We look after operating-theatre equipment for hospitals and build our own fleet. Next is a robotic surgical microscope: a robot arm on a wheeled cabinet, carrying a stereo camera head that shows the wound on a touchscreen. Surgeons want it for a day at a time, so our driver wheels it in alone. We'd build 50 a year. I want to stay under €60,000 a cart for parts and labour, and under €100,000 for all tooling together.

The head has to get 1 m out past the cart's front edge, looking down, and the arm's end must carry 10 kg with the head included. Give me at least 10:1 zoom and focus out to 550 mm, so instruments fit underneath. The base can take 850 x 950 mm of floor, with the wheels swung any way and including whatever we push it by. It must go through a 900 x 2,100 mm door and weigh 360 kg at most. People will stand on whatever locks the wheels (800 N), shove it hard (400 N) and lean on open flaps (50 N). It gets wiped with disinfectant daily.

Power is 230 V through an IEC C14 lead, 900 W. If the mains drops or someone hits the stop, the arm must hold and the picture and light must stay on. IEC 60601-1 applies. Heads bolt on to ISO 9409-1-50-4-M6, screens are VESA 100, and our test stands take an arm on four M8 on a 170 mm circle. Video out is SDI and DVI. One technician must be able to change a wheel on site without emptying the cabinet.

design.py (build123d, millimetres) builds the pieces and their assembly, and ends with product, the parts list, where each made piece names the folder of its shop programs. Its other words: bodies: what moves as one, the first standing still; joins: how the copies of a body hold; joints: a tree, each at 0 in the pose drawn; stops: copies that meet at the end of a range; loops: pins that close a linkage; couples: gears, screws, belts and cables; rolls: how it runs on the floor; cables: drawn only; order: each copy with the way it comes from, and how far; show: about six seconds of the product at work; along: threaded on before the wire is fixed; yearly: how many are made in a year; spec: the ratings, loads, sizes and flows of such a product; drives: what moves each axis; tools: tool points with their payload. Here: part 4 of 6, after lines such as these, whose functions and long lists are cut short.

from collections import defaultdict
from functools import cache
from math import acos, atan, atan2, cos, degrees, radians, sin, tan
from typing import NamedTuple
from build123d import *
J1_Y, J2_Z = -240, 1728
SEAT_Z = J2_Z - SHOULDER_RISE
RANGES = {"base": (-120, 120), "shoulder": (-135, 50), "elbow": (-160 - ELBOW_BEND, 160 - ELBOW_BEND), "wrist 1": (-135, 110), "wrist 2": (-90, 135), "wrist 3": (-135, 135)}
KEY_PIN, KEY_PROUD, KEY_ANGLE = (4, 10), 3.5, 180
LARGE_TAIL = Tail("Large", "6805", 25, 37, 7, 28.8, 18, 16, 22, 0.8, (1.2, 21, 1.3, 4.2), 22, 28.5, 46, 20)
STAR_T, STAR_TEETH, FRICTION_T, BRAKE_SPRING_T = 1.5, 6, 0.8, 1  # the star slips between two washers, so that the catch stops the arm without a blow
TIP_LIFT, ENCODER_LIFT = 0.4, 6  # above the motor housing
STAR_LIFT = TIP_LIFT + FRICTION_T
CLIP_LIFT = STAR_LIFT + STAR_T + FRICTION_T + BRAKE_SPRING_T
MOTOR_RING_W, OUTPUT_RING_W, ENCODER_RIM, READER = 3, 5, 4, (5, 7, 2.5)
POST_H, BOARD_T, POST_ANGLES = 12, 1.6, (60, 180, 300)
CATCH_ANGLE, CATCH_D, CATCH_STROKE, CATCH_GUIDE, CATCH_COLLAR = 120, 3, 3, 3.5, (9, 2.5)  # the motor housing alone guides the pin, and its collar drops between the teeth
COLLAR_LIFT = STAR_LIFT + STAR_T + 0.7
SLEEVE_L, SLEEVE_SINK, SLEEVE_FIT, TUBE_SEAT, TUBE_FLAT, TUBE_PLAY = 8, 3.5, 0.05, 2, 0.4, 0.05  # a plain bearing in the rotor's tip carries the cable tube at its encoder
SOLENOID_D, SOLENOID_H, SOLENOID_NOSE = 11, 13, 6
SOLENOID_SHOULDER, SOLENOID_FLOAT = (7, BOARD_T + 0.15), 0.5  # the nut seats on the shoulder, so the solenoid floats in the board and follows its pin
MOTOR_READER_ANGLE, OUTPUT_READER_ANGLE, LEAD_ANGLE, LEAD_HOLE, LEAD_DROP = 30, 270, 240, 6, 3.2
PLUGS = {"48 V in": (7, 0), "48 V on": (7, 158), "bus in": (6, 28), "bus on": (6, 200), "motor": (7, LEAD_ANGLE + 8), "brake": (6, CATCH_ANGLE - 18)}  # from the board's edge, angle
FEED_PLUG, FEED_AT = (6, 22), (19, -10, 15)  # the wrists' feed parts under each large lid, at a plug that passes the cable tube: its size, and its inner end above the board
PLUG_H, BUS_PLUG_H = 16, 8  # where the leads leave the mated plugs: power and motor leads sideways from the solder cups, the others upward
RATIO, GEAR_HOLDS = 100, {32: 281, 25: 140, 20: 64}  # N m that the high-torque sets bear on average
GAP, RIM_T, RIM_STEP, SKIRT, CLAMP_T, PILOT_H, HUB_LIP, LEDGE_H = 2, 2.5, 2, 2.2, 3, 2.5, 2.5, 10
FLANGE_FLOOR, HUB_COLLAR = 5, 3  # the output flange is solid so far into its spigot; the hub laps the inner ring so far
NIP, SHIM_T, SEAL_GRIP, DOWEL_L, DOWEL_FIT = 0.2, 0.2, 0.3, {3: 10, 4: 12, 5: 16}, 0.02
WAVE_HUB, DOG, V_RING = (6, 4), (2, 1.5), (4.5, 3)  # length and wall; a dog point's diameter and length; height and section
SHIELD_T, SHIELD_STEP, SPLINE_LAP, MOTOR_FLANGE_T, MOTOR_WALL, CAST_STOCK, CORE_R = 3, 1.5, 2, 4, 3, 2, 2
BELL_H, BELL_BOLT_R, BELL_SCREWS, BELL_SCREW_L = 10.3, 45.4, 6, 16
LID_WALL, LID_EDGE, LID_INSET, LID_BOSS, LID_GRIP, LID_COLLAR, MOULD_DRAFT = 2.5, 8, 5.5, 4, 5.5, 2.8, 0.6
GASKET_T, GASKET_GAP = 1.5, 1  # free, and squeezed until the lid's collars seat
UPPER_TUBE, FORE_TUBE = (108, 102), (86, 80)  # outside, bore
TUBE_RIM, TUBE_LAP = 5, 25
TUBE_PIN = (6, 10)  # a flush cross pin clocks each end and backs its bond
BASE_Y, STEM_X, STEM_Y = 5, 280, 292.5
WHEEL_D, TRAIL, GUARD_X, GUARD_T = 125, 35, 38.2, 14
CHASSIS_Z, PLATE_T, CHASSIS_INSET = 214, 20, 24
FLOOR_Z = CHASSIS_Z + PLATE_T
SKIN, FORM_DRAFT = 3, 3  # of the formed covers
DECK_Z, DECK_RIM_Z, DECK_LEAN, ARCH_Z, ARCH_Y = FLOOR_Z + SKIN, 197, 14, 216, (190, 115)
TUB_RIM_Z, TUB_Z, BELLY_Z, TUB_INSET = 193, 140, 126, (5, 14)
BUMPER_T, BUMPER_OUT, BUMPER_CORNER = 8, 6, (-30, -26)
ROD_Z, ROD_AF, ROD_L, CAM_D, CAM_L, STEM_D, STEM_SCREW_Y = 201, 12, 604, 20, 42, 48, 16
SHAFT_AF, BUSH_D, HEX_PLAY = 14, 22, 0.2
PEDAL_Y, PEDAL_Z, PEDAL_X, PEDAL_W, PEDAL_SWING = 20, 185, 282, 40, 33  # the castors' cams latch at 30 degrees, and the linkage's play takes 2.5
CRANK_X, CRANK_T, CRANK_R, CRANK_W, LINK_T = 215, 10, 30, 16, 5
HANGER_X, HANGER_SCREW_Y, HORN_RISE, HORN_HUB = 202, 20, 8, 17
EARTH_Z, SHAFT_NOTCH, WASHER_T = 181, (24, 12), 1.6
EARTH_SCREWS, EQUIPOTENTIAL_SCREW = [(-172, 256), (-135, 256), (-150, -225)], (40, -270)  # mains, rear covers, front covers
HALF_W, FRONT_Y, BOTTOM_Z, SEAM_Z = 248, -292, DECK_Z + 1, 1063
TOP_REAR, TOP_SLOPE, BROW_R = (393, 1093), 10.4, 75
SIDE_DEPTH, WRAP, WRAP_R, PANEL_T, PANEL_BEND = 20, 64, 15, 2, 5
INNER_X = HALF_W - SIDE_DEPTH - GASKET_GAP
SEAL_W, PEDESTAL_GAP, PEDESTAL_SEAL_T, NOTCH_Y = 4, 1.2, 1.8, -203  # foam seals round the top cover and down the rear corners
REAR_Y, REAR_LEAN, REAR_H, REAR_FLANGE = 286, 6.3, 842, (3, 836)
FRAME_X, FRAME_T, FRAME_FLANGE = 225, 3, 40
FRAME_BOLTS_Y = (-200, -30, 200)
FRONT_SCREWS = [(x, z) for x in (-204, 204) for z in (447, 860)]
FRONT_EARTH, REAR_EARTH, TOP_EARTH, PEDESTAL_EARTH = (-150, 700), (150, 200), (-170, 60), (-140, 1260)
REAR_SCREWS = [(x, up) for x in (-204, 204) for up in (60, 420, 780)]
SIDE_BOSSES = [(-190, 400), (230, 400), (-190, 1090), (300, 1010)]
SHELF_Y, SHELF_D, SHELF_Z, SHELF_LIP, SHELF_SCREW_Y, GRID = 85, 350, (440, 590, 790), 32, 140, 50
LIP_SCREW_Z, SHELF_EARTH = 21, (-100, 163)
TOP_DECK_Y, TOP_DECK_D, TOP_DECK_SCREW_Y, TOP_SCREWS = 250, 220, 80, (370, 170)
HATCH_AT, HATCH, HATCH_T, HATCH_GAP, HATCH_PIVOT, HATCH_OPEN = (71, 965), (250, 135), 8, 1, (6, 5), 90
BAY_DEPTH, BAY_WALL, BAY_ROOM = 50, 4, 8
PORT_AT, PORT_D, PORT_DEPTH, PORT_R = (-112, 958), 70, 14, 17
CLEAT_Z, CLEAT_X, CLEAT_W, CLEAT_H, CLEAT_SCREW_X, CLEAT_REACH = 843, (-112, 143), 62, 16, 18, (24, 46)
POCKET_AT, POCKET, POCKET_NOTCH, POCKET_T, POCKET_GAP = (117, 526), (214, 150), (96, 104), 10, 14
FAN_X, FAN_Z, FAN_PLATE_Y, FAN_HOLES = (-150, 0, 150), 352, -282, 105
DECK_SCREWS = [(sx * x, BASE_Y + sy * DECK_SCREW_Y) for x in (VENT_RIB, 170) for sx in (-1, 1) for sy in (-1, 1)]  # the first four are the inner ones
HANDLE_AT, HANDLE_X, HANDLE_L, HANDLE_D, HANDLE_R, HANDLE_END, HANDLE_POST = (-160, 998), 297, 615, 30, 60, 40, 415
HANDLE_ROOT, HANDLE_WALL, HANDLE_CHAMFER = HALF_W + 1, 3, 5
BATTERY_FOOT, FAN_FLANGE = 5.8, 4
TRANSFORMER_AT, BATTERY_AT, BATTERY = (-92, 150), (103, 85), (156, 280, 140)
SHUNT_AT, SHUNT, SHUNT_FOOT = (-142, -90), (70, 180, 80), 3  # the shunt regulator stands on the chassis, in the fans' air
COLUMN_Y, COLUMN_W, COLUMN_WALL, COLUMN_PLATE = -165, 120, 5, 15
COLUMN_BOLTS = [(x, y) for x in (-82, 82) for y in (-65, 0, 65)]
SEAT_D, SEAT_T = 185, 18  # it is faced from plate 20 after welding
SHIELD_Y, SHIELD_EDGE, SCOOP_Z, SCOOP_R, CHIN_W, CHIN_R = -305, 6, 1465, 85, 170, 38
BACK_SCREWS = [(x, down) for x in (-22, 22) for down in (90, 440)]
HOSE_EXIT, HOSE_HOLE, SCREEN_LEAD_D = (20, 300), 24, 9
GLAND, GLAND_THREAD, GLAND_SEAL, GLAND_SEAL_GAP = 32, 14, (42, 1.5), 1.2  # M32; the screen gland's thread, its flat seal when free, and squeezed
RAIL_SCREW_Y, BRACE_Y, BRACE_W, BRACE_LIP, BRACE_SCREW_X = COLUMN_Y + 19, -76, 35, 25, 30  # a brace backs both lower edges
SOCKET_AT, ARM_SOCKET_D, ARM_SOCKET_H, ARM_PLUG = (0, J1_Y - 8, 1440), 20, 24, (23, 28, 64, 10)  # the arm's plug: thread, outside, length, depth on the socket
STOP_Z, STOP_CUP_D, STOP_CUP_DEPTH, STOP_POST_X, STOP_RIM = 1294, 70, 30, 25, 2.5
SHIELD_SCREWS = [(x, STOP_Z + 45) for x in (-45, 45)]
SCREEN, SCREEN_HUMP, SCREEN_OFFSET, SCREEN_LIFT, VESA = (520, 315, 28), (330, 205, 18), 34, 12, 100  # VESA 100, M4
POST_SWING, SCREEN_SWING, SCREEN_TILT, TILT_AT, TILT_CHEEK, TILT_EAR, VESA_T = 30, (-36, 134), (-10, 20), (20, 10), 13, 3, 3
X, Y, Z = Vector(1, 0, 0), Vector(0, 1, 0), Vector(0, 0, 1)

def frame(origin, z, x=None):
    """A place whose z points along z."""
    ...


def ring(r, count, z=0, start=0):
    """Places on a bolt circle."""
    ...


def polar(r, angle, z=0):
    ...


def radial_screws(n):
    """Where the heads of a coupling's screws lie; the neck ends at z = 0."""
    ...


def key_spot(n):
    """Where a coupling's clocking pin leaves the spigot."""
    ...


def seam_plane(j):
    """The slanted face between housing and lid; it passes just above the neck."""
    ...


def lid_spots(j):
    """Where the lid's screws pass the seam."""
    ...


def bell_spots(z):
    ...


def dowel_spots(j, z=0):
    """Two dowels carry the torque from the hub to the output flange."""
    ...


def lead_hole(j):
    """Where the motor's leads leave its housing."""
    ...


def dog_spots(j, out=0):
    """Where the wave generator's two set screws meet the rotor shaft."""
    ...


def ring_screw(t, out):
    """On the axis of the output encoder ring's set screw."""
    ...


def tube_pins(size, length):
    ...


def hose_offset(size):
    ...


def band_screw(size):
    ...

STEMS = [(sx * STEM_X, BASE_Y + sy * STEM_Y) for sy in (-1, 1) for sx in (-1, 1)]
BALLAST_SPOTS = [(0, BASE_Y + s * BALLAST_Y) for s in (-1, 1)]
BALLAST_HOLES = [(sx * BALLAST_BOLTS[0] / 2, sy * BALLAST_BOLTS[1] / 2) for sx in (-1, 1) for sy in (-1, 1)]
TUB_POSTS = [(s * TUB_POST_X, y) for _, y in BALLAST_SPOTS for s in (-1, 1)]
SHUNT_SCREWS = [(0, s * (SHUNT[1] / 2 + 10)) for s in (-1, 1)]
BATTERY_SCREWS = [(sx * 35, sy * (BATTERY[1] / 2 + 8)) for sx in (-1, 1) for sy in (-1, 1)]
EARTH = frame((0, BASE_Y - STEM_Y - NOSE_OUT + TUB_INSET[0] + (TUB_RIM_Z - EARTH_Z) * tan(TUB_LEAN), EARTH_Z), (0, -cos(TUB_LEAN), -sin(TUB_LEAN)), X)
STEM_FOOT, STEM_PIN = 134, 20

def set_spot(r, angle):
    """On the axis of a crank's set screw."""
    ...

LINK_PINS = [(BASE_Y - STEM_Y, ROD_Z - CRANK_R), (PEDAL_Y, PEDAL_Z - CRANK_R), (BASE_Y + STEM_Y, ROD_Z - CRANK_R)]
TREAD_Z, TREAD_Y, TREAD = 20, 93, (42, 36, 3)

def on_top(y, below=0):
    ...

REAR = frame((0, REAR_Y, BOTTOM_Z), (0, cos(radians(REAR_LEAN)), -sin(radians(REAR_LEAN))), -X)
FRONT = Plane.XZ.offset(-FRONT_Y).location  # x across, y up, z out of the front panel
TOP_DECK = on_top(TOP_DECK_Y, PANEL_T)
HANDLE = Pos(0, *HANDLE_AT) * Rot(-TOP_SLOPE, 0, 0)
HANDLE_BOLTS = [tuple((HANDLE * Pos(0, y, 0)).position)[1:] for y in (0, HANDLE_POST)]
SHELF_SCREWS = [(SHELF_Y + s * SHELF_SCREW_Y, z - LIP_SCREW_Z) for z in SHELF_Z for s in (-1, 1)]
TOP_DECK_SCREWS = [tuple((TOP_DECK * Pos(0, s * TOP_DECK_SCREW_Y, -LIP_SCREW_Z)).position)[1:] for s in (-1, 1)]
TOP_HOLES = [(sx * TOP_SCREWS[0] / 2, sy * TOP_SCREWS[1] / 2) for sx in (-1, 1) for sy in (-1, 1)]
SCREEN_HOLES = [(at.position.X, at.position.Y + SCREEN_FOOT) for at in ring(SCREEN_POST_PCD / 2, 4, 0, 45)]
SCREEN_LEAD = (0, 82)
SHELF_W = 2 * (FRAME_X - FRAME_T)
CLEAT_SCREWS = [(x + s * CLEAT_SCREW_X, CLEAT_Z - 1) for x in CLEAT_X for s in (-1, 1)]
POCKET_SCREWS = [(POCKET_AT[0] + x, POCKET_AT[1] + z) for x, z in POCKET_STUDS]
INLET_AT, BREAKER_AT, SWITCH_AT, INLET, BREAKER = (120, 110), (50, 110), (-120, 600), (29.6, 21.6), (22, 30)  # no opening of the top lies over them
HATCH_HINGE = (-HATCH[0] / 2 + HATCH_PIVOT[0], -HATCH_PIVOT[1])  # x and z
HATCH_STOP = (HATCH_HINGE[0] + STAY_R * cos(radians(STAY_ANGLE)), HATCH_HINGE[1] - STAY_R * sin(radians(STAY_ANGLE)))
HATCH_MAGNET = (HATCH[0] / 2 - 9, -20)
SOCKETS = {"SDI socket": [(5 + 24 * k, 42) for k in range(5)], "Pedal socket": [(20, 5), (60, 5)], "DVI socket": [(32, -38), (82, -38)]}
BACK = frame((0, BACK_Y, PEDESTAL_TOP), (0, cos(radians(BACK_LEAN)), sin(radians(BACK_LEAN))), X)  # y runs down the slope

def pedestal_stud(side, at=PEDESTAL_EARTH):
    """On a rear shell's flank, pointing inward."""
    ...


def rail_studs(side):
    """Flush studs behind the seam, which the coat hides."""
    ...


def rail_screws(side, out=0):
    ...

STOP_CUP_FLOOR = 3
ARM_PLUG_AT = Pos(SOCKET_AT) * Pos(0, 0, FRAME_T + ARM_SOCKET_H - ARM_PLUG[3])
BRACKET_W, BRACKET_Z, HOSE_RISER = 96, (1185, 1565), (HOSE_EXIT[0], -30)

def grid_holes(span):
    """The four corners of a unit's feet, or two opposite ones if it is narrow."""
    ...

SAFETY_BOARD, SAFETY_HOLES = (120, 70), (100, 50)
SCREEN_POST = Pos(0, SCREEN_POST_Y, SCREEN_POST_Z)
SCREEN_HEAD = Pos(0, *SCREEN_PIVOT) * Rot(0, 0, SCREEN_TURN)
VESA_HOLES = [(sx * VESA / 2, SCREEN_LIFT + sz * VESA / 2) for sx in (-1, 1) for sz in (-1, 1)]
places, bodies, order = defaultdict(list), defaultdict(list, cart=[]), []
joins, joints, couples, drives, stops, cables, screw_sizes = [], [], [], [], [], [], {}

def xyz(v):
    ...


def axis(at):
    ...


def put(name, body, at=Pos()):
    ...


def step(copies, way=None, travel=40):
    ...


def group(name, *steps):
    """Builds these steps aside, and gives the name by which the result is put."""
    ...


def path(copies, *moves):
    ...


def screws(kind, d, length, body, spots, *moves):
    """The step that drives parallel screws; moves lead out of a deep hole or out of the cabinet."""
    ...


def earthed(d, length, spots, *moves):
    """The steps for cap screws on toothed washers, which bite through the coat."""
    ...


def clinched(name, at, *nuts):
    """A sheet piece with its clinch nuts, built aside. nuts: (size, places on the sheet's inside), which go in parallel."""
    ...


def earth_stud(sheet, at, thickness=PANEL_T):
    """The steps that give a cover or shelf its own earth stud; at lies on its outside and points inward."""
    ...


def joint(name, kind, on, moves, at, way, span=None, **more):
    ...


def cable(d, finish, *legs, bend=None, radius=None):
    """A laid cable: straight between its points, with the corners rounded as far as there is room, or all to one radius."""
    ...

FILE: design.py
def lay_base():
    """Chassis, ballast, castors and their central lock."""
    across = lambda x, y, z, side=1: frame((x, y, z), side * X, -Z)
    order.append(step(put("Chassis", "cart", Pos(0, 0, CHASSIS_Z))))
    ballast_z = CHASSIS_Z - 2 * PLATE_T
    for z in (ballast_z + PLATE_T, ballast_z):
        order.append(step([put("Ballast", "cart", Pos(*at, z)) for at in BALLAST_SPOTS], -Z, 60))
    order.append(screws("ISO4762", 10, 55, "cart", [frame((x, at + y, ballast_z), -Z) for _, at in BALLAST_SPOTS for x, y in BALLAST_HOLES]))

    shaft = put("Pedal shaft", "pedal", across(0, PEDAL_Y, PEDAL_Z) * Rot(0, 0, 30))
    steps, hangers = [step(shaft)], []
    for side in (-1, 1):
        at = across(side * HANGER_X, PEDAL_Y, PEDAL_Z, side)
        hangers.append(put("Hanger", "cart", at))
        bush = put("Shaft bush", "pedal", at * Pos(0, 0, CRANK_T) * Rot(180, 0, 30))
        joins.append([bush, shaft, "glue"])
        steps += [step(hangers[-1], side * X, 130), step(bush, side * X, 130)]
    cranks = [across(CRANK_X, y, z + CRANK_R) for y, z in LINK_PINS]
    crank_bodies = ("front lock rod", "pedal", "rear lock rod")
    cranks = [(body, at * Rot(180 * (body == "rear lock rod"), 0, 0) * Pos(0, 0, -CRANK_T * (body == "rear lock rod"))) for body, at in zip(crank_bodies, cranks)]
    crank_copies = [put("Pedal crank" if body == "pedal" else "Crank", body, at) for body, at in cranks]
    grubs = ((6, set_spot(ROD_AF / 2 + 6, -90)), (10, set_spot(SHAFT_AF / 2 + 10, 60)))
    set_screws = [screws("ISO4026", 5, length, body, [at * spot]) for (body, at), (length, spot) in zip(cranks, grubs * 2)]
    link = put("Link", "lock link", Plane.YZ.offset(CRANK_X + CRANK_T + 0.5).location)
    pivots = [put("Shoulder screw", body, across(CRANK_X + CRANK_T, *at)) for body, at in zip(crank_bodies, LINK_PINS)]
    steps += [step(crank_copies[1], X, 120), set_screws[1], step(link, X), step(crank_copies[::2], -X), step(pivots, X, 20)]
    order.append(step(group("lock", *steps), -Z, 80))
    order.append(screws("ISO10642", 5, 30, "cart", [Pos(sx * (HANGER_X + CRANK_T / 2), PEDAL_Y + sy * HANGER_SCREW_Y, FLOOR_Z) for sx in (-1, 1) for sy in (-1, 1)]))

    order.extend(earthed(6, 12, [frame((*EQUIPOTENTIAL_SCREW, CHASSIS_Z), -Z)]))
    order.append(step([put("Tub standoff", "cart", frame((*at, ballast_z), -Z)) for at in TUB_POSTS], -Z, 20))
    tub, plate, stud = put("Base tub", "cart"), put("Earth plate", "cart", EARTH), put("Earth stud", "cart", EARTH * Pos(0, 0, SKIN))
    washer, nut = put("Wide washer M6", "cart", EARTH * Pos(0, 0, -SKIN - WASHER_T - 0.05)), put("Thin nut M6", "cart", EARTH * Pos(0, 0, -SKIN - WASHER_T - 3.05))
    order.append(step(group("tub", step(tub), step(plate, axis(EARTH)), step(stud, axis(EARTH)), step(washer, -axis(EARTH), 15), step(nut, -axis(EARTH), 15)), -Z, 120))
    order.append(step([put("Wide washer M6", "cart", Pos(*at, BELLY_Z - WASHER_T)) for at in TUB_POSTS], -Z, 10))
    order.append(screws("ISO7380", 6, 12, "cart", [frame((*at, BELLY_Z - WASHER_T), -Z) for at in TUB_POSTS]))

    cams = []
    for k, (x, y) in enumerate(STEMS):
        name, hub = f"castor {k + 1}", across(x, y + TRAIL, WHEEL_D / 2)
        stem, cam = put("Castor stem", "cart", Pos(x, y)), put("Castor cam", crank_bodies[2 * (k // 2)], across(x - CAM_L / 2, y, ROD_Z))
        caps = [put("Castor cap", name, across(x + s * (GUARD_X + GUARD_T), y + TRAIL, WHEEL_D / 2, s)) for s in (-1, 1)]
        order.append(step([stem, cam, put("Castor fork", name, Pos(x, y)), *caps, put("Castor wheels", f"wheel {k + 1}", hub)], -Z, 100))
        joint(name, "hinge", "cart", name, (x, y, STEM_FOOT), Z)
        joint(f"wheel {k + 1}", "hinge", name, f"wheel {k + 1}", hub, X)
        cams.append([cam, stem])
    order.append(screws("ISO10642", 8, 35, "cart", [Pos(x, y + s * STEM_SCREW_Y, FLOOR_Z) for x, y in STEMS for s in (-1, 1)]))
    for k in (0, 2):
        at = across(0, LINK_PINS[k][0], ROD_Z)
        order.extend([step(put("Lock rod", crank_bodies[k], at), -X, ROD_L + 60), set_screws[k]])
        joint(crank_bodies[k], "hinge", "cart", crank_bodies[k], at, X)
    joints.append({"name": "pedal", "type": "hinge", "on": "cart", "moves": "pedal", "at": [0, PEDAL_Y, PEDAL_Z], "axis": xyz(X), "range": [-PEDAL_SWING, PEDAL_SWING], "holds_by": cams[0]})
    stops.extend({"joint": "pedal", "at": s * PEDAL_SWING, "between": [crank_copies[1], "Chassis-1"]} for s in (-1, 1))
    joint("lock link", "hinge", "pedal", "lock link", (CRANK_X, *LINK_PINS[1]), X)

    for side in (-1, 1):
        at = across(side * PEDAL_X, PEDAL_Y, PEDAL_Z, side)
        pedal = put("Pedal", "pedal", at)
        treads = [put(name, "pedal", Pos(side * (PEDAL_X + PEDAL_W / 2), PEDAL_Y + s * TREAD_Y, PEDAL_Z + TREAD_Z) * Rot(0, 0, 90)) for name, s in (("Release tread", -1), ("Lock tread", 1))]
        joins.extend([tread, pedal, "glue"] for tread in treads)
        order.extend([step(pedal, side * X, 50), screws("ISO4026", 6, 16, "pedal", [at * frame((SHAFT_AF / 2 + 16, 0, PEDAL_W / 2), X)]), step(treads, Z, 10)])


# name: size, span of its feet, kilograms, what it is
UNITS = {"Arm supply": ((115, 290, 63), (50, 250), 2.3, "enclosed medical power supply 48 V 1000 W, limited to 20 A"),
         "Earth bar": ((12, 120, 14), (0, 100), 0.16, "protective earth bar, ten screw terminals of 4 mm2"),
         "Control supply": ((90, 140, 38), (50, 100), 0.6, "enclosed medical power supply 24 V 300 W"),
         "Video supply": ((90, 140, 38), (50, 100), 0.6, "enclosed medical power supply 12 V 300 W"),
         "Inrush limiter": ((44, 70, 40), (0, 50), 0.15, "inrush current limiter for a toroid 230 V 16 A, to 25 A peak, with bypass relay"),
         "Fuse block": ((44, 70, 30), (0, 50), 0.15, "fuse block 58 V DC, eight blade fuses on three feeds"),
         "Contactor": ((44, 70, 78), (0, 50), 0.4, "safety contactor 48 V DC 40 A, coil 24 V 4 W, mirror contact and auxiliary make contact"),
         "Arm controller": ((190, 320, 130), (150, 250), 6.5, "real-time motion controller 24 V 60 W with two RS-485 masters, safety inputs and switched 24 V outputs"),
         "Computer": ((190, 320, 130), (150, 250), 8, "medical computer 12 V 120 W with 3G-SDI capture and 800 GB store"),
         "Light source": ((88, 180, 90), (50, 100), 2.2, "LED light source for fibre guides 24 V 30 W"),
         "Camera processor": ((400, 110, 60), (350, 50), 3.5, "stereo camera control unit 12 V 30 W, five 3G-SDI and two DVI outputs")}
# The mains units stand side by side, with their terminals at the lower shelf's rear edge.
SHELF_LOADS = ([("Arm supply", -150, 0), ("Control supply", 0, 75), ("Video supply", 100, 75), ("Inrush limiter", 175, 100), ("Earth bar", -75, 75),
                ("Contactor", 125, -100), ("Contactor", 175, -100), ("Fuse block", 75, -100)],
               [("Arm controller", -100, 0), ("Computer", 100, 0)],
               [*[("Light source", x, -75) for x in (-150, -50, 50, 150)], ("Camera processor", 0, 100)])
SHELF_STUDS = [frame((SHELF_EARTH[0], SHELF_Y + SHELF_EARTH[1], z), -Z) for z in SHELF_Z]
SAFETY_AT = Pos(-25, SHELF_Y - 100, SHELF_Z[0] + POST_H)


def lay_frame():
    """Column, side frames and what the shelves carry."""
    foot, column = put("Column foot", "cart", Pos(0, COLUMN_Y, FLOOR_Z)), put("Column", "cart", Pos(0, COLUMN_Y, FLOOR_Z + COLUMN_PLATE))
    seat = put("Arm seat", "cart", Pos(0, J1_Y, SEAT_Z - SEAT_T))
    bracket = clinched("Back bracket", Pos(), (4, [BACK * frame((*at, -PANEL_T - FRAME_T), -Z) for at in BACK_SCREWS]),
                       (4, [frame((s * BRACE_SCREW_X, BRACE_Y, BRACKET_Z[0]), -Z) for s in (-1, 1)]))
    tab = put("Socket plate", "cart", Pos(SOCKET_AT))
    joins.extend([part, column, "weld"] for part in (foot, seat, tab, "Back bracket-1"))  # MAG fillet welds
    order.append(step(group("column", step(foot), step(column, Z), step(seat, Z), step(tab, -Y), step(bracket, Y)), Z, 60))
    order.extend([step(put("Arm socket", "cart", Pos(SOCKET_AT) * Pos(0, 0, FRAME_T)), Z, 15), step(put("Arm socket nut", "cart", Pos(SOCKET_AT) * Pos(0, 0, -4)), -Z, 15)])
    order.extend([step(put("Gland", "cart", Pos(*HOSE_RISER, BRACKET_Z[0] + FRAME_T)), Z, 15), step(put("Gland nut", "cart", Pos(*HOSE_RISER, BRACKET_Z[0] - 7)), -Z, 15)])
    order.extend(earthed(10, 30, [Pos(x, COLUMN_Y + y, FLOOR_Z + COLUMN_PLATE) for x, y in COLUMN_BOLTS]) + earthed(6, 12, [Pos(*at, FLOOR_Z) for at in EARTH_SCREWS]))
    order.extend([step(put("Transformer", "cart", Pos(*TRANSFORMER_AT, FLOOR_Z)), Z), screws("ISO4762", 10, 100, "cart", [Pos(*TRANSFORMER_AT, FLOOR_Z + 85)])])
    shunt, battery = Pos(*SHUNT_AT, FLOOR_Z), Pos(*BATTERY_AT, FLOOR_Z)
    order.extend([step(put("Shunt regulator", "cart", shunt), Z), *earthed(6, 12, [shunt * Pos(*at, SHUNT_FOOT) for at in SHUNT_SCREWS])])
    order.extend([step([put("Shoulder screw", "cart", battery * Pos(*at)) for at in BATTERY_SCREWS[::2]], Z, 15), path(put("Battery", "cart", battery), 16 * Y, 6 * Z, 340 * Y),
                  screws("ISO4762", 6, 20, "cart", [battery * Pos(*at, BATTERY_FOOT) for at in BATTERY_SCREWS[1::2]])])

    lips = lambda at, y: [(5, [at * frame((side * (SHELF_W / 2 - FRAME_T), s * y, -LIP_SCREW_Z), -side * X) for s in (-1, 1)]) for side in (-1, 1)]
    shelves = []
    for k, (z, load) in enumerate(zip(SHELF_Z, SHELF_LOADS)):
        steps = [step(clinched("Shelf", Pos(0, SHELF_Y, z), *lips(Pos(0, SHELF_Y, z), SHELF_SCREW_Y))), *earth_stud(f"Shelf-{k + 1}", SHELF_STUDS[k], FRAME_T),
                 step([put(name, "cart", Pos(x, SHELF_Y + y, z)) for name, x, y in load], Z)]
        feet = [(x + u, SHELF_Y + y + v) for name, x, y in load for u, v in grid_holes(UNITS[name][1])]
        steps.append(screws("ISO7380", 4, 10, "cart", [frame((*at, z - FRAME_T), -Z) for at in feet]))
        if k == 0:
            corners = [SAFETY_AT * at for at in GridLocations(*SAFETY_HOLES, 2, 2)]
            steps += [step([put("Board standoff M4", "cart", at * Pos(0, 0, -POST_H)) for at in corners], Z, 15),
                      step([put("Nut M4", "cart", at * Pos(0, 0, -POST_H - FRAME_T - 3.2)) for at in corners], -Z, 10),
                      step(put("Safety board", "cart", SAFETY_AT), Z), screws("ISO7380", 4, 8, "cart", [at * Pos(0, 0, BOARD_T) for at in corners])]
        shelves.append(group(f"shelf {k + 1}", *steps))
    for side, name in ((-1, "Left frame"), (1, "Right frame")):
        front = [FRONT * frame((x, z, -PANEL_T - FRAME_T), -Z) for x, z in FRONT_SCREWS if x * side > 0]
        rear = [REAR * frame((x, up, -FRAME_T), -Z) for x, up in REAR_SCREWS if x * side < 0]
        order.append(path(clinched(name, Plane.YZ.offset(side * FRAME_X).location, (4, front), (4, rear)), 5 * Z, side * 150 * X))
        order.extend(earthed(6, 16, [Pos(side * (FRAME_X - 24), y, FLOOR_Z + FRAME_T) for y in FRAME_BOLTS_Y]))
        if side < 0:
            order.extend(step(shelf, X, 500) for shelf in shelves)
            order.append(step(clinched("Top deck", TOP_DECK, *lips(TOP_DECK, TOP_DECK_SCREW_Y), (4, [TOP_DECK * frame((*at, -FRAME_T), -Z) for at in TOP_HOLES])), X, 500))
        order.append(screws("ISO7380", 5, 10, "cart", [frame((side * FRAME_X, *at), side * X) for at in SHELF_SCREWS + TOP_DECK_SCREWS]))


TOP_STUD, FRONT_STUD, REAR_STUD = on_top(TOP_EARTH[1]) * frame((TOP_EARTH[0], 0, 0), -Z), FRONT * frame((*FRONT_EARTH, 0), -Z), REAR * frame((*REAR_EARTH, PANEL_T), -Z)


def lay_deck():
    """The deck's quarters go in under the finished cabinet, and come out the same way when a castor is changed; the fan tray stands on the front ones."""
    for k, (x, y) in enumerate(STEMS):
        flip = x * (y - BASE_Y) < 0
        deck = put("Mirrored deck cover" if flip else "Deck cover", "cart", Pos(0, BASE_Y) * Rot(0, 0, 180 * (y < BASE_Y)) * Pos(0, -BASE_Y))
        bumper = put("Bumper", "cart", Pos(x, y, DECK_RIM_Z - BUMPER_T * (not flip)) * Rot(0, 0, 180 * (x < 0)) * Rot(180 * flip, 0, 0))
        joins.append([bumper, deck, "glue"])
        order.append(step(group(f"deck {k + 1}", step(deck), step(bumper, -Z, 20)), Vector(x / STEM_X, (y - BASE_Y) / STEM_Y, 0).normalized(), 220))
    order.append(screws("ISO7380", 5, 16, "cart", [Pos(*at, DECK_Z) for at in DECK_SCREWS[4::2]], 20 * Z, -80 * Y))
    order.append(screws("ISO7380", 5, 16, "cart", [Pos(*at, DECK_Z) for at in DECK_SCREWS[1::2]], 20 * Z, 150 * Y))

    wall = frame((0, FAN_PLATE_Y, DECK_Z), Y, -X)
    fans = [wall * Pos(x, FAN_Z - DECK_Z, PANEL_T) for x in FAN_X]
    corners = {s: [at * Pos(s * FAN_HOLES / 2, s * FAN_HOLES / 2) for at in fans] for s in (-1, 1)}
    tray = group("fan tray", step(put("Fan plate", "cart", wall)), step([put("Fan", "cart", at) for at in fans], Y),
                 screws("ISO7380", 4, 12, "cart", [at * frame((0, 0, -PANEL_T), -Z) for at in corners[-1] + corners[1]]),
                 *[path([put("Lock nut M4", "cart", at * Pos(0, 0, FAN_FLANGE)) for at in spots], 8 * Y, s * 20 * Z) for s, spots in corners.items()])
    order.extend([step(tray, -Y), screws("ISO7380", 5, 16, "cart", [Pos(*at, DECK_Z + PANEL_T) for at in DECK_SCREWS[:4:2]], 18 * Z, 15 * Y, 300 * Z, -100 * Y)])


def lay_covers():
    """Panels, handle, top cover and screen."""
    inner = HALF_W - SKIN - FRAME_X
    for side, name in ((-1, "Left panel"), (1, "Right panel")):
        panel = put(name, "cart", Plane.YZ.offset(side * (HALF_W - SIDE_DEPTH)).location)
        bosses = [put("Panel boss", "cart", frame((side * FRAME_X, *at), side * X)) for at in SIDE_BOSSES]
        seal = put("Side seal", "cart", Plane.YZ.offset(side * (INNER_X + GASKET_GAP / 2) - GASKET_T / 2).location)
        joins.extend([part, panel, "glue"] for part in (*bosses, seal))
        order.append(step(group(name.lower(), step(panel), step(bosses, -side * X, inner + 5), step(seal, -side * X, 10)), side * X))
        for spots, way in ((SIDE_BOSSES[::2], (50 * Z, -170 * Y)), (SIDE_BOSSES[1::2], (200 * Y,))):
            order.append(screws("ISO7380", 6, 16, "cart", [frame((side * (FRAME_X - FRAME_T), *at), -side * X) for at in spots], -side * 62 * X, *way))
        order.append(step([put("Handle spacer", "cart", frame((side * FRAME_X, *at), side * X)) for at in HANDLE_BOLTS], side * X))
    rail = put("Handle rail", "cart", HANDLE)
    ends = [put("Handle end", "cart", HANDLE * Rot(0, 180 * (side < 0), 0) * Pos(HANDLE_ROOT, 0)) for side in (-1, 1)]
    posts = [put("Handle post", "cart", HANDLE * frame((side * HANDLE_ROOT, HANDLE_POST, 0), side * X)) for side in (-1, 1)]
    joins.extend([part, rail, "weld"] for part in ends + posts)  # TIG, dressed flush
    back = HANDLE.y_axis.direction
    order.append(step(group("handle", step(rail), step(ends, -back), step(posts, axis(HANDLE))), back, 600))
    for side in (-1, 1):
        for at, out in zip(HANDLE_BOLTS, (-1, 1)):
            order.extend(earthed(8, 40, [frame((side * (FRAME_X - FRAME_T), *at), -side * X)], -side * 85 * X, out * 200 * Y))

    cover = put("Top cover", "cart")
    seal = put("Pedestal seal", "cart", on_top(0, (PEDESTAL_SEAL_T - PEDESTAL_GAP) / 2))
    joins.append([seal, cover, "glue"])
    order.append(path(group("top cover", step(cover), step(seal, axis(TOP_DECK), 10), *earth_stud(cover, TOP_STUD)), 380 * Z, -50 * Y, 250 * Z))
    order.append(screws("ISO7380", 4, 8, "cart", [TOP_DECK * Pos(*at, PANEL_T) for at in TOP_HOLES]))
    for name, z in (("Screen gland seal", (GLAND_SEAL_GAP - GLAND_SEAL[1]) / 2), ("Screen gland", GLAND_SEAL_GAP)):
        order.append(step(put(name, "cart", TOP_DECK * Pos(*SCREEN_LEAD, PANEL_T + z)), axis(TOP_DECK), 18))
    order.append(path(put("Screen gland nut", "cart", TOP_DECK * Pos(*SCREEN_LEAD, -FRAME_T - 7)), -18 * axis(TOP_DECK), -50 * Z, 160 * Y))
    post, arm, head = put("Screen post", "cart", SCREEN_POST), put("Screen arm", "screen arm", SCREEN_POST), put("Screen head", "screen head", SCREEN_HEAD)
    plate = put("Screen plate", "screen", SCREEN_HEAD)
    order.extend([step([post, arm, head], axis(TOP_DECK)), screws("ISO4762", 6, 12, "cart", [TOP_DECK * frame((*at, -FRAME_T), -Z) for at in SCREEN_HOLES], -20 * axis(TOP_DECK), -70 * Z, 280 * Y)])
    bolt, nut = (SCREEN_HEAD * frame((s * (TILT_CHEEK + TILT_EAR), *TILT_AT), s * X) for s in (1, -1))
    order.extend([step(plate, SCREEN_HEAD.y_axis.direction), screws("ISO4762", 6, 40, "screen", [bolt]), step(put("Lock nut M6", "screen", nut), axis(nut), 12)])
    face = SCREEN_HEAD * frame((0, SCREEN_OFFSET, SCREEN_LIFT), Y, -X)
    order.extend([step([put(name, "screen", face) for name in ("Touchscreen", "Touchscreen glass")], axis(face)), screws("ISO7380", 4, 10, "screen", [SCREEN_HEAD * frame((x, SCREEN_OFFSET - VESA_T, z), -Y) for x, z in VESA_HOLES])])
    joint("screen arm", "hinge", "cart", "screen arm", SCREEN_POST, Z, (-POST_SWING, POST_SWING), holds_by=[arm, post])
    joint("screen swivel", "hinge", "screen arm", "screen head", SCREEN_HEAD, Z, SCREEN_SWING, holds_by=[head, arm])
    joint("screen tilt", "hinge", "screen head", "screen", SCREEN_HEAD * Pos(0, *TILT_AT), SCREEN_HEAD.x_axis.direction, SCREEN_TILT, holds_by=[plate, head])

    lay_deck()
    panel, opening = put("Front panel", "cart", FRONT), FRONT * Pos(*HATCH_AT)
    bay, hatch, floor = put("Connector bay", "cart", opening), put("Hatch", "hatch", opening), opening * Pos(0, 0, BAY_WALL - BAY_DEPTH)
    magnets = [put("Magnet", body, opening * Pos(*HATCH_MAGNET, z)) for body, z in (("cart", -HATCH_T - 3), ("hatch", -HATCH_T))]
    sockets = [put(name, "cart", floor * Pos(*at)) for name, spots in SOCKETS.items() for at in spots]
    pins = [put("Hatch pin", "cart", opening * frame((x, s * (HATCH[1] / 2 - 11.7), z), s * Y)) for s in (-1, 1) for x, z in (HATCH_HINGE, HATCH_STOP)]
    joins.extend([[bay, panel, "glue"], [magnets[0], bay, "glue"], [magnets[1], hatch, "glue"], *[[pin, bay, "glue"] for pin in pins], *[[socket, bay, "snap"] for socket in sockets[-2:]]])
    nuts = [put(nut, "cart", floor * Pos(*at, -BAY_WALL - height)) for name, nut, height in (("SDI socket", "SDI nut", 2.5), ("Pedal socket", "Pedal socket nut", 3)) for at in SOCKETS[name]]
    inside = group("bay", step(bay), step(magnets[0], -Y), step(sockets, -Y, 70), step(nuts, Y, 20), step(group("door", step(hatch), step(magnets[1], Y)), -Y, 60), step(pins[:2], -Z, 25), step(pins[2:], Z, 25))
    joints.append({"name": "hatch", "type": "hinge", "on": "cart", "moves": "hatch", "at": xyz(opening * Pos(HATCH_HINGE[0], 0, HATCH_HINGE[1])), "axis": xyz(-Z), "range": [0, HATCH_OPEN], "holds_by": magnets[::-1]})
    stops.extend([{"joint": "hatch", "at": 0, "between": [hatch, bay]}, {"joint": "hatch", "at": HATCH_OPEN, "between": [hatch, pins[1]]}])
    port = FRONT * Pos(*PORT_AT)
    bezel, nut = put("Port bezel", "cart", port), put("Turret nut", "cart", port * Pos(0, 0, -PORT_DEPTH - 9))
    turret = [put(name, body, port * Pos(0, 0, -PORT_DEPTH)) for name, body in (("Light turret", "turret"), ("Turret base", "cart"))]
    joint("turret", "hinge", "cart", "turret", port, axis(port))
    joints[-1]["holds_by"] = turret
    joins.append([bezel, panel, "glue"])
    cleats = [put(name, "cart", frame((x, FRONT_Y, CLEAT_Z), Z, X)) for name, x in zip(("Cleat", "Hook cleat"), CLEAT_X)]
    behind = lambda spots: [FRONT * frame((*at, -PANEL_T), -Z) for at in spots]
    front = group("front", step(panel), *earth_stud(panel, FRONT_STUD), step(inside, Y, 30), step(bezel, Y), step(turret, -Y), step(nut, Y, 20), step(cleats, -Y), screws("ISO7380", 4, 10, "cart", behind(CLEAT_SCREWS)),
                  step([put("Pocket spacer", "cart", FRONT * Pos(*at)) for at in POCKET_SCREWS], -Y), step(put("Pocket", "cart", FRONT * Pos(*POCKET_AT, POCKET_GAP)), -Y),
                  screws("ISO7380", 4, 20, "cart", behind(POCKET_SCREWS)))
    order.append(step(front, -Y, 100))
    order.append(step([put("White screw", "cart", FRONT * Pos(*at)) for at in FRONT_SCREWS], -Y, 12))
    rear, units = put("Rear panel", "cart", REAR), [put(name, "cart", REAR * Pos(*at, PANEL_T)) for name, at in (("Mains inlet", INLET_AT), ("Breaker", BREAKER_AT), ("Power switch", SWITCH_AT))]
    joins.extend([unit, rear, "snap"] for unit in units)
    swung = {"turn": {"at": [0, REAR_Y + 40, TOP_REAR[1]], "axis": xyz(X), "angle": REAR_LEAN}}  # it goes in under the rail
    order.extend([path(group("rear panel", step(rear), *earth_stud(rear, REAR_STUD)), -230 * Z, 250 * Y) | swung, step(units, axis(REAR), 100), screws("ISO7380", 4, 8, "cart", [REAR * Pos(*at, PANEL_T) for at in REAR_SCREWS])])


def lay_pedestal():
    """The rear shells; their nuts are reached through the open front."""
    brace = Pos(0, BRACE_Y, BRACKET_Z[0] + FRAME_T)
    order.extend([path(put("Flank brace", "cart", brace), 4 * Z, 250 * X), screws("ISO7380", 4, 10, "cart", [brace * Pos(s * BRACE_SCREW_X, 0, FRAME_T) for s in (-1, 1)], 45 * Z, 200 * X)])
    for side, name, rail in ((-1, "Pedestal left", "Left rail"), (1, "Pedestal right", "Right rail")):
        order.extend([step(put(rail, "cart"), side * X, 200), screws("ISO7380", 5, 10, "cart", rail_screws(side, FRAME_T))])
        shell, spots = put(name, "cart"), rail_studs(side)
        studs, inward = [put("Grey stud", "cart", at) for at in spots], axis(spots[0])
        joins.extend([stud, shell, "press"] for stud in studs)
        order.append(step(group(name.lower(), step(shell), step(studs, -inward, 15), *earth_stud(shell, pedestal_stud(side))), side * X, 300))
        order.append(path([put("Lock nut M4", "cart", at * Pos(0, 0, PANEL_T + FRAME_T)) for at in spots], 9 * inward, -120 * Y))
    order.append(screws("ISO7380", 4, 8, "cart", [BACK * Pos(*at) for at in BACK_SCREWS]))
    order.append(step(put("Hose grommet", "cart", BACK * Pos(*HOSE_EXIT)), axis(BACK), 15))


def close_pedestal():
    """The arm's plug, which came down through the seat with the base joint; then the stop button and the front shell."""
    order.append(path(put("Arm plug", "cart", ARM_PLUG_AT), (ARM_PLUG[3] + 3) * Z, -120 * Y))
    mouth = frame((0, SHIELD_Y, STOP_Z), -Y, X)
    floor = mouth * Pos(0, 0, STOP_CUP_FLOOR - STOP_CUP_DEPTH)
    order.append(step([put("Stop standoff", "cart", frame((s * STOP_POST_X, COLUMN_Y - COLUMN_W / 2, STOP_Z), -Y)) for s in (-1, 1)], -Y, 15))
    order.append(step([put("Shield standoff", "cart", frame((x, COLUMN_Y - COLUMN_W / 2, z), -Y)) for x, z in SHIELD_SCREWS], -Y, 15))
    stop = group("stop", step(put("Stop cup", "cart", mouth)), step(put("Stop button", "cart", floor), -Y, 60), step(put("Stop nut", "cart", mouth * Pos(0, 0, -STOP_CUP_DEPTH - 6)), Y, 45))
    order.extend([step(stop, -Y, 60), screws("ISO7380", 4, 10, "cart", [floor * Pos(s * STOP_POST_X, 0) for s in (-1, 1)])])
    order.extend([step(put("Pedestal front", "cart"), -Y, 150), screws("ISO7380", 4, 10, "cart", [frame((x, SHIELD_Y, z), -Y) for x, z in SHIELD_SCREWS])])


def plug(j, name, height, x=0, y=0):
    """A point in or above a plug of the drive board."""
    inset, angle = PLUGS[name]
    return Pos(x, y) * polar(j.tail.board - inset, angle, j.board_z + BOARD_T + height)


def feed_plug(j, along=0):
    """On the axis of the wrists' feed plug."""
    x, y, lift = FEED_AT
    return frame((x + along, y, j.board_z + BOARD_T + lift), X)


def key_pin(n, at, body):
    """The step that presses a coupling's clocking pin into its spigot."""
    spot = at * key_spot(n)
    return step(put("Dowel 4x10", body, spot * Pos(0, 0, KEY_PROUD - KEY_PIN[1])), axis(spot), 12)

def lay_joint(j, name, case, output, case_body, output_body, parent, way):
    """One joint, built aside. case and output are the frames of its housing and of its output flange."""
    t, rotor, up = j.tail, f"{name} rotor", axis(case)
    own = lambda piece, body, at: put(f"{j.name} {piece}", body, at)
    tail = lambda piece, body, at: put(f"{t.name} {piece}", body, at)
    level = lambda z, at=case: at * Pos(0, 0, z)
    flipped = lambda spots: [at * Rot(180, 0, 0) for at in spots]
    bearing = lambda z: [tail("rotor bearing inner", rotor, level(z)), tail("rotor bearing outer", case_body, level(z))]

    shaft, magnets, wave = own("rotor shaft", rotor, case), own("magnet ring", rotor, level(j.stator_z)), own("wave generator", rotor, level(j.shield_z))
    sleeve = tail("sleeve bearing", rotor, level(j.rear_z + ENCODER_LIFT + MOTOR_RING_W - SLEEVE_SINK - SLEEVE_L))
    dogs = [step(put("Dog point screw", rotor, case * at), axis(case * at), 7) for at in dog_spots(j, 5 - DOG[1])]
    spun = group(rotor, step(shaft), step(magnets, -up, 70), step(bearing(j.shield_z + 1), -up), step(own("shield", case_body, case), -up), step(wave, -up), *dogs, step(sleeve, up, 15))
    cup, stack, bush = own("motor housing", case_body, case), own("stator", case_body, level(j.stator_z)), put("Lead bush", case_body, case * lead_hole(j) * Pos(0, 0, -0.9))
    stator = group(f"{name} stator", step(cup), step(bush, axis(case * lead_hole(j)), 10), step(tail("preload washer", case_body, level(j.rear_bearing_z + t.bearing_w)), -up, 70),
                   step(bearing(j.rear_bearing_z), -up, 70), step([stack, own("windings", case_body, level(j.stator_z))], -up, 60))
    spline_screws = screws("ISO4762", j.spline[1], j.spline[2], case_body, [case * at for at in ring(j.spline[0], j.spline[3], j.shield_z + j.spline_grip)])
    if j.bell:
        motor = [spline_screws, step(stator, up, 70), screws("ISO4762", 3, BELL_SCREW_L, case_body, [case * at for at in bell_spots(j.shield_z + SPLINE_LAP + BELL_H)])]
    else:
        motor = [step(stator, up, 70), spline_screws]

    rear = lambda lift: level(j.rear_z + lift)
    clutch = [tail("friction washer", rotor, rear(TIP_LIFT)), tail("brake star", f"{name} star", rear(STAR_LIFT)), tail("friction washer", rotor, rear(STAR_LIFT + STAR_T)),
              own("brake spring", rotor, rear(CLIP_LIFT - BRAKE_SPRING_T))]
    clip, motor_ring = tail("circlip", rotor, rear(CLIP_LIFT)), tail("motor encoder ring", rotor, rear(ENCODER_LIFT))
    brake = [*[step(part, up) for part in (*clutch, clip, motor_ring)], step([put("Board standoff M3", case_body, case * polar(t.posts, a, j.rear_z)) for a in POST_ANGLES], up, 10)]

    top = j.board_z + BOARD_T
    board, socket = tail("drive board", case_body, level(j.board_z)), case * polar(t.catch, CATCH_ANGLE, top)
    heads = [put("Read head", case_body, case * polar(t.journal / 2 + ENCODER_RIM / 2, MOTOR_READER_ANGLE, j.board_z - READER[2])),
             put("Read head", case_body, case * polar(t.tube / 2 + ENCODER_RIM, OUTPUT_READER_ANGLE, top))]
    coil, catch = put("Brake solenoid", case_body, socket), put("Brake catch", f"{name} catch", socket)
    collar = put("Catch collar", f"{name} catch", case * polar(t.catch, CATCH_ANGLE, j.rear_z + COLLAR_LIFT))
    electronics = group(f"{name} board", step(board), step(heads[0], -up, 10), step(heads[1], up, 10), step([coil, catch], up, 20),
                        step(put("Thin nut M6", case_body, socket * Pos(0, 0, -SOLENOID_SHOULDER[1] - 3) * Rot(0, 0, 30)), -up, 15), step(collar, -up, 12))

    hub, tube, flexspline = own("output hub", output_body, output), own("cable tube", output_body, output), own("flexspline", output_body, level(j.boss_z + SHIM_T, output))
    dowels = [own("dowel", output_body, output * at) for at in dowel_spots(j, j.hub_z - DOWEL_L[j.spline[1]] / 2)]
    liners = [tail("tube bush", output_body, at) for at in (level(j.tube_end, output), *flipped([level(j.hub_z, output)]))]
    flange, key = own("output flange", output_body, output), key_pin(j.neck, output, output_body)
    v_ring, ring_at = tail("V-ring", output_body, level(j.nose_z - V_RING[0], output)), level(top + READER[2] + 0.5, output)
    cartridge = group(f"{name} cartridge", step(own("bearing housing", case_body, case)),
                      step([own("roller bearing outer", case_body, level(j.roller_z)), own("roller bearing inner", output_body, level(j.roller_z))], -up),
                      step(group(f"{name} hub", step(hub), step(dowels, -up, 15), step(tube, up, 50), step(liners[0], up, 10), step(liners[1], -up, 10)), up, 80), step(own("shim", output_body, level(j.boss_z, output)), up, 130), step(flexspline, up, 130),
                      screws("ISO4762", *j.boss[4:], output_body, [output * at for at in ring(j.boss[3], j.hub[2], j.boss_z + SHIM_T + j.boss[2])]), step(v_ring, up, 110),
                      step(own("circular spline", case_body, level(j.shield_z)), up, 100), step(spun, up, 110), *motor, *brake,
                      step(electronics, up), screws("ISO7380", 3, 6, case_body, [case * polar(t.posts, a, top) for a in POST_ANGLES]),
                      step(tail("output encoder ring", output_body, ring_at), up), screws("ISO4026", 3, 5, output_body, [ring_at * ring_screw(t, 5 - TUBE_FLAT)]))
    clamp, seal = own("clamp ring", case_body, case), own("lip seal", case_body, level(j.roller_z - j.seal[2] - 0.3))
    whole = group(name, step(own("housing", case_body, case)), step(cartridge, -up, 160), step(group(f"{name} seal", step(clamp), step(seal, -up, 10)), -up),
                  screws("ISO4762", j.case[2], j.case[3], case_body, flipped([case * at for at in ring(j.case[1], j.case[4], j.roller_z - CLAMP_T, 180 / j.case[4])])),
                  step(flange, -up),
                  screws("ISO4762", j.spline[1], j.hub[1], output_body, flipped([output * at for at in ring(j.hub[0], j.hub[2], -FLANGE_FLOOR, 180 / j.hub[2])])),
                  step(own("slide ring", output_body, output), -up), key)
    closing = [step(own("lid gasket", case_body, case * seam_plane(j).offset((GASKET_GAP - GASKET_T) / 2).location), up), step(own("lid", case_body, case), up, 70),
               screws("ISO4762", 3, 12, case_body, [case * at * Pos(0, 0, LID_GRIP) for at in lid_spots(j)])]
    closing[-1]["travel"] = 70
    if t is LARGE_TAIL:
        closing.insert(0, step(put("Feed plug", case_body, case * feed_plug(j)), up))

    joins.extend([[magnets, shaft, "glue"], [sleeve, shaft, "press"], [motor_ring, shaft, "press"], [collar, catch, "press"], [*key["put"], flange, "press"], [stack, cup, "glue"], [tube, hub, "glue"], [clip, shaft, "snap"], [v_ring, tube, "press"],
                  [seal, clamp, "press"], [bush, cup, "glue"], *[[dowel, hub, "press"] for dowel in dowels], *[[liner, tube, "glue"] for liner in liners], *[[head, board, "solder"] for head in heads]])
    joint(name, "hinge", parent, output_body if parent == case_body else case_body, case, way, RANGES[name])
    joint(rotor, "hinge", case_body, rotor, case, way)
    joint(f"{name} clutch", "hinge", rotor, f"{name} star", case, way, holds_by=clutch[1:3])
    joint(f"{name} catch", "slide", case_body, f"{name} catch", socket, -up, (0, CATCH_STROKE), holds_by=[catch, coil])
    couples.append({"follows": rotor, "drive": name, "ratio": -RATIO if parent == case_body else RATIO, "between": [wave, flexspline], "unit": True})
    drives.append({"joint": name, "by": [stack, magnets], "rated": j.drive[0], "peak": j.drive[1], "speed": j.drive[2], "brake": True})

    edge, lead, hole_z = t.board + 2, j.motor[0] / 2, j.rear_bearing_z - LEAD_DROP
    for k, colour in zip((-1, 0, 1), ("brown", "blue", "white")):  # the phases
        run = [polar(r, LEAD_ANGLE, z) * Pos(0, 1.1 * k * spread) for r, z, spread in ((lead - 3, hole_z + 1.2 - 1.8 * abs(k), 1), (lead + 5, hole_z + 1.2 - 1.8 * abs(k), 1), (edge, j.rear_z, 2), (edge + 2, top + PLUG_H, 2))]
        cable(2, f"{colour} plastic", (case_body, [case * at for at in (*run, plug(j, "motor", PLUG_H, 3.5 * k))]))
    for k in (-1, 1):
        coil_end = [polar(t.catch, CATCH_ANGLE, top + z) * Pos(SOLENOID_D / 2 + out, k) for out, z in ((-1.5, 10), (3, 11))]
        cable(1.2, "yellow plastic", (case_body, [case * at for at in (*coil_end, plug(j, "brake", BUS_PLUG_H + 5, -k), plug(j, "brake", BUS_PLUG_H - 2, -k))]))
    return whole, closing


def couple(n, at, body, part, way):
    """Puts a part onto a coupling, drives the radial screws and stretches the flat ring over them."""
    order.append(step(part, way, 60))
    order.extend(screws("ISO10642", n.screw, n.length, body, [at * spot]) for spot in radial_screws(n))
    order.append({"put": [put(f"{n.name} flat ring", body, at)], "in_place": "opened"})


def lay_tube(name, size, length, body, near, far, ends, necks, bands, start, angle):
    """A tube with its two pinned and bonded ends and its hose bands; gives the group and the hose's places."""
    tube = put(f"{name} tube", body, near * Pos(0, 0, TUBE_RIM))
    sleeves = [put(piece, body, at) for piece, at in zip(ends, (near, far))]
    spots = [frame(near.position, axis(near), X) * Pos(0, 0, along - start) * Rot(0, 0, angle) * Rot(180 * (size == UPPER_TUBE), 0, 0) for along in bands]
    clamps = [put(f"{name} band", body, at) for at in spots]
    joins.extend([[sleeve, tube, "glue"] for sleeve in sleeves] + [[clamp, tube, "clamp"] for clamp in clamps])
    nuts = [put("Nut M3", body, at * band_screw(size) * Pos(0, 0, -14.4) * Rot(0, 0, 30)) for at in spots]
    pinch = screws("ISO4762", 3, 16, body, [at * band_screw(size) for at in spots])
    holes = [near * Pos(0, 0, TUBE_RIM) * at for at in tube_pins(size, length)]
    pins = [step(put("Dowel 6x10", body, at * Pos(0, 0, -TUBE_PIN[1] - 0.1)), axis(at), 12) for at in holes] + [key_pin(n, at, body) for n, at in zip(necks, (near, far))]
    joins.extend([*pin["put"], sleeve, "press"] for pin, sleeve in zip(pins, sleeves * 2))
    whole = group(f"{name.lower()} tube", step(tube), step(clamps[0], -axis(near), length / 2), step(clamps[1], axis(near), length / 2), step(sleeves[0], -axis(near)), step(sleeves[1], axis(near)),
                  *pins, pinch, step(nuts, -Vector(pinch["from"]), 6))
    return whole, [at * Pos(hose_offset(size), 0) for at in spots]
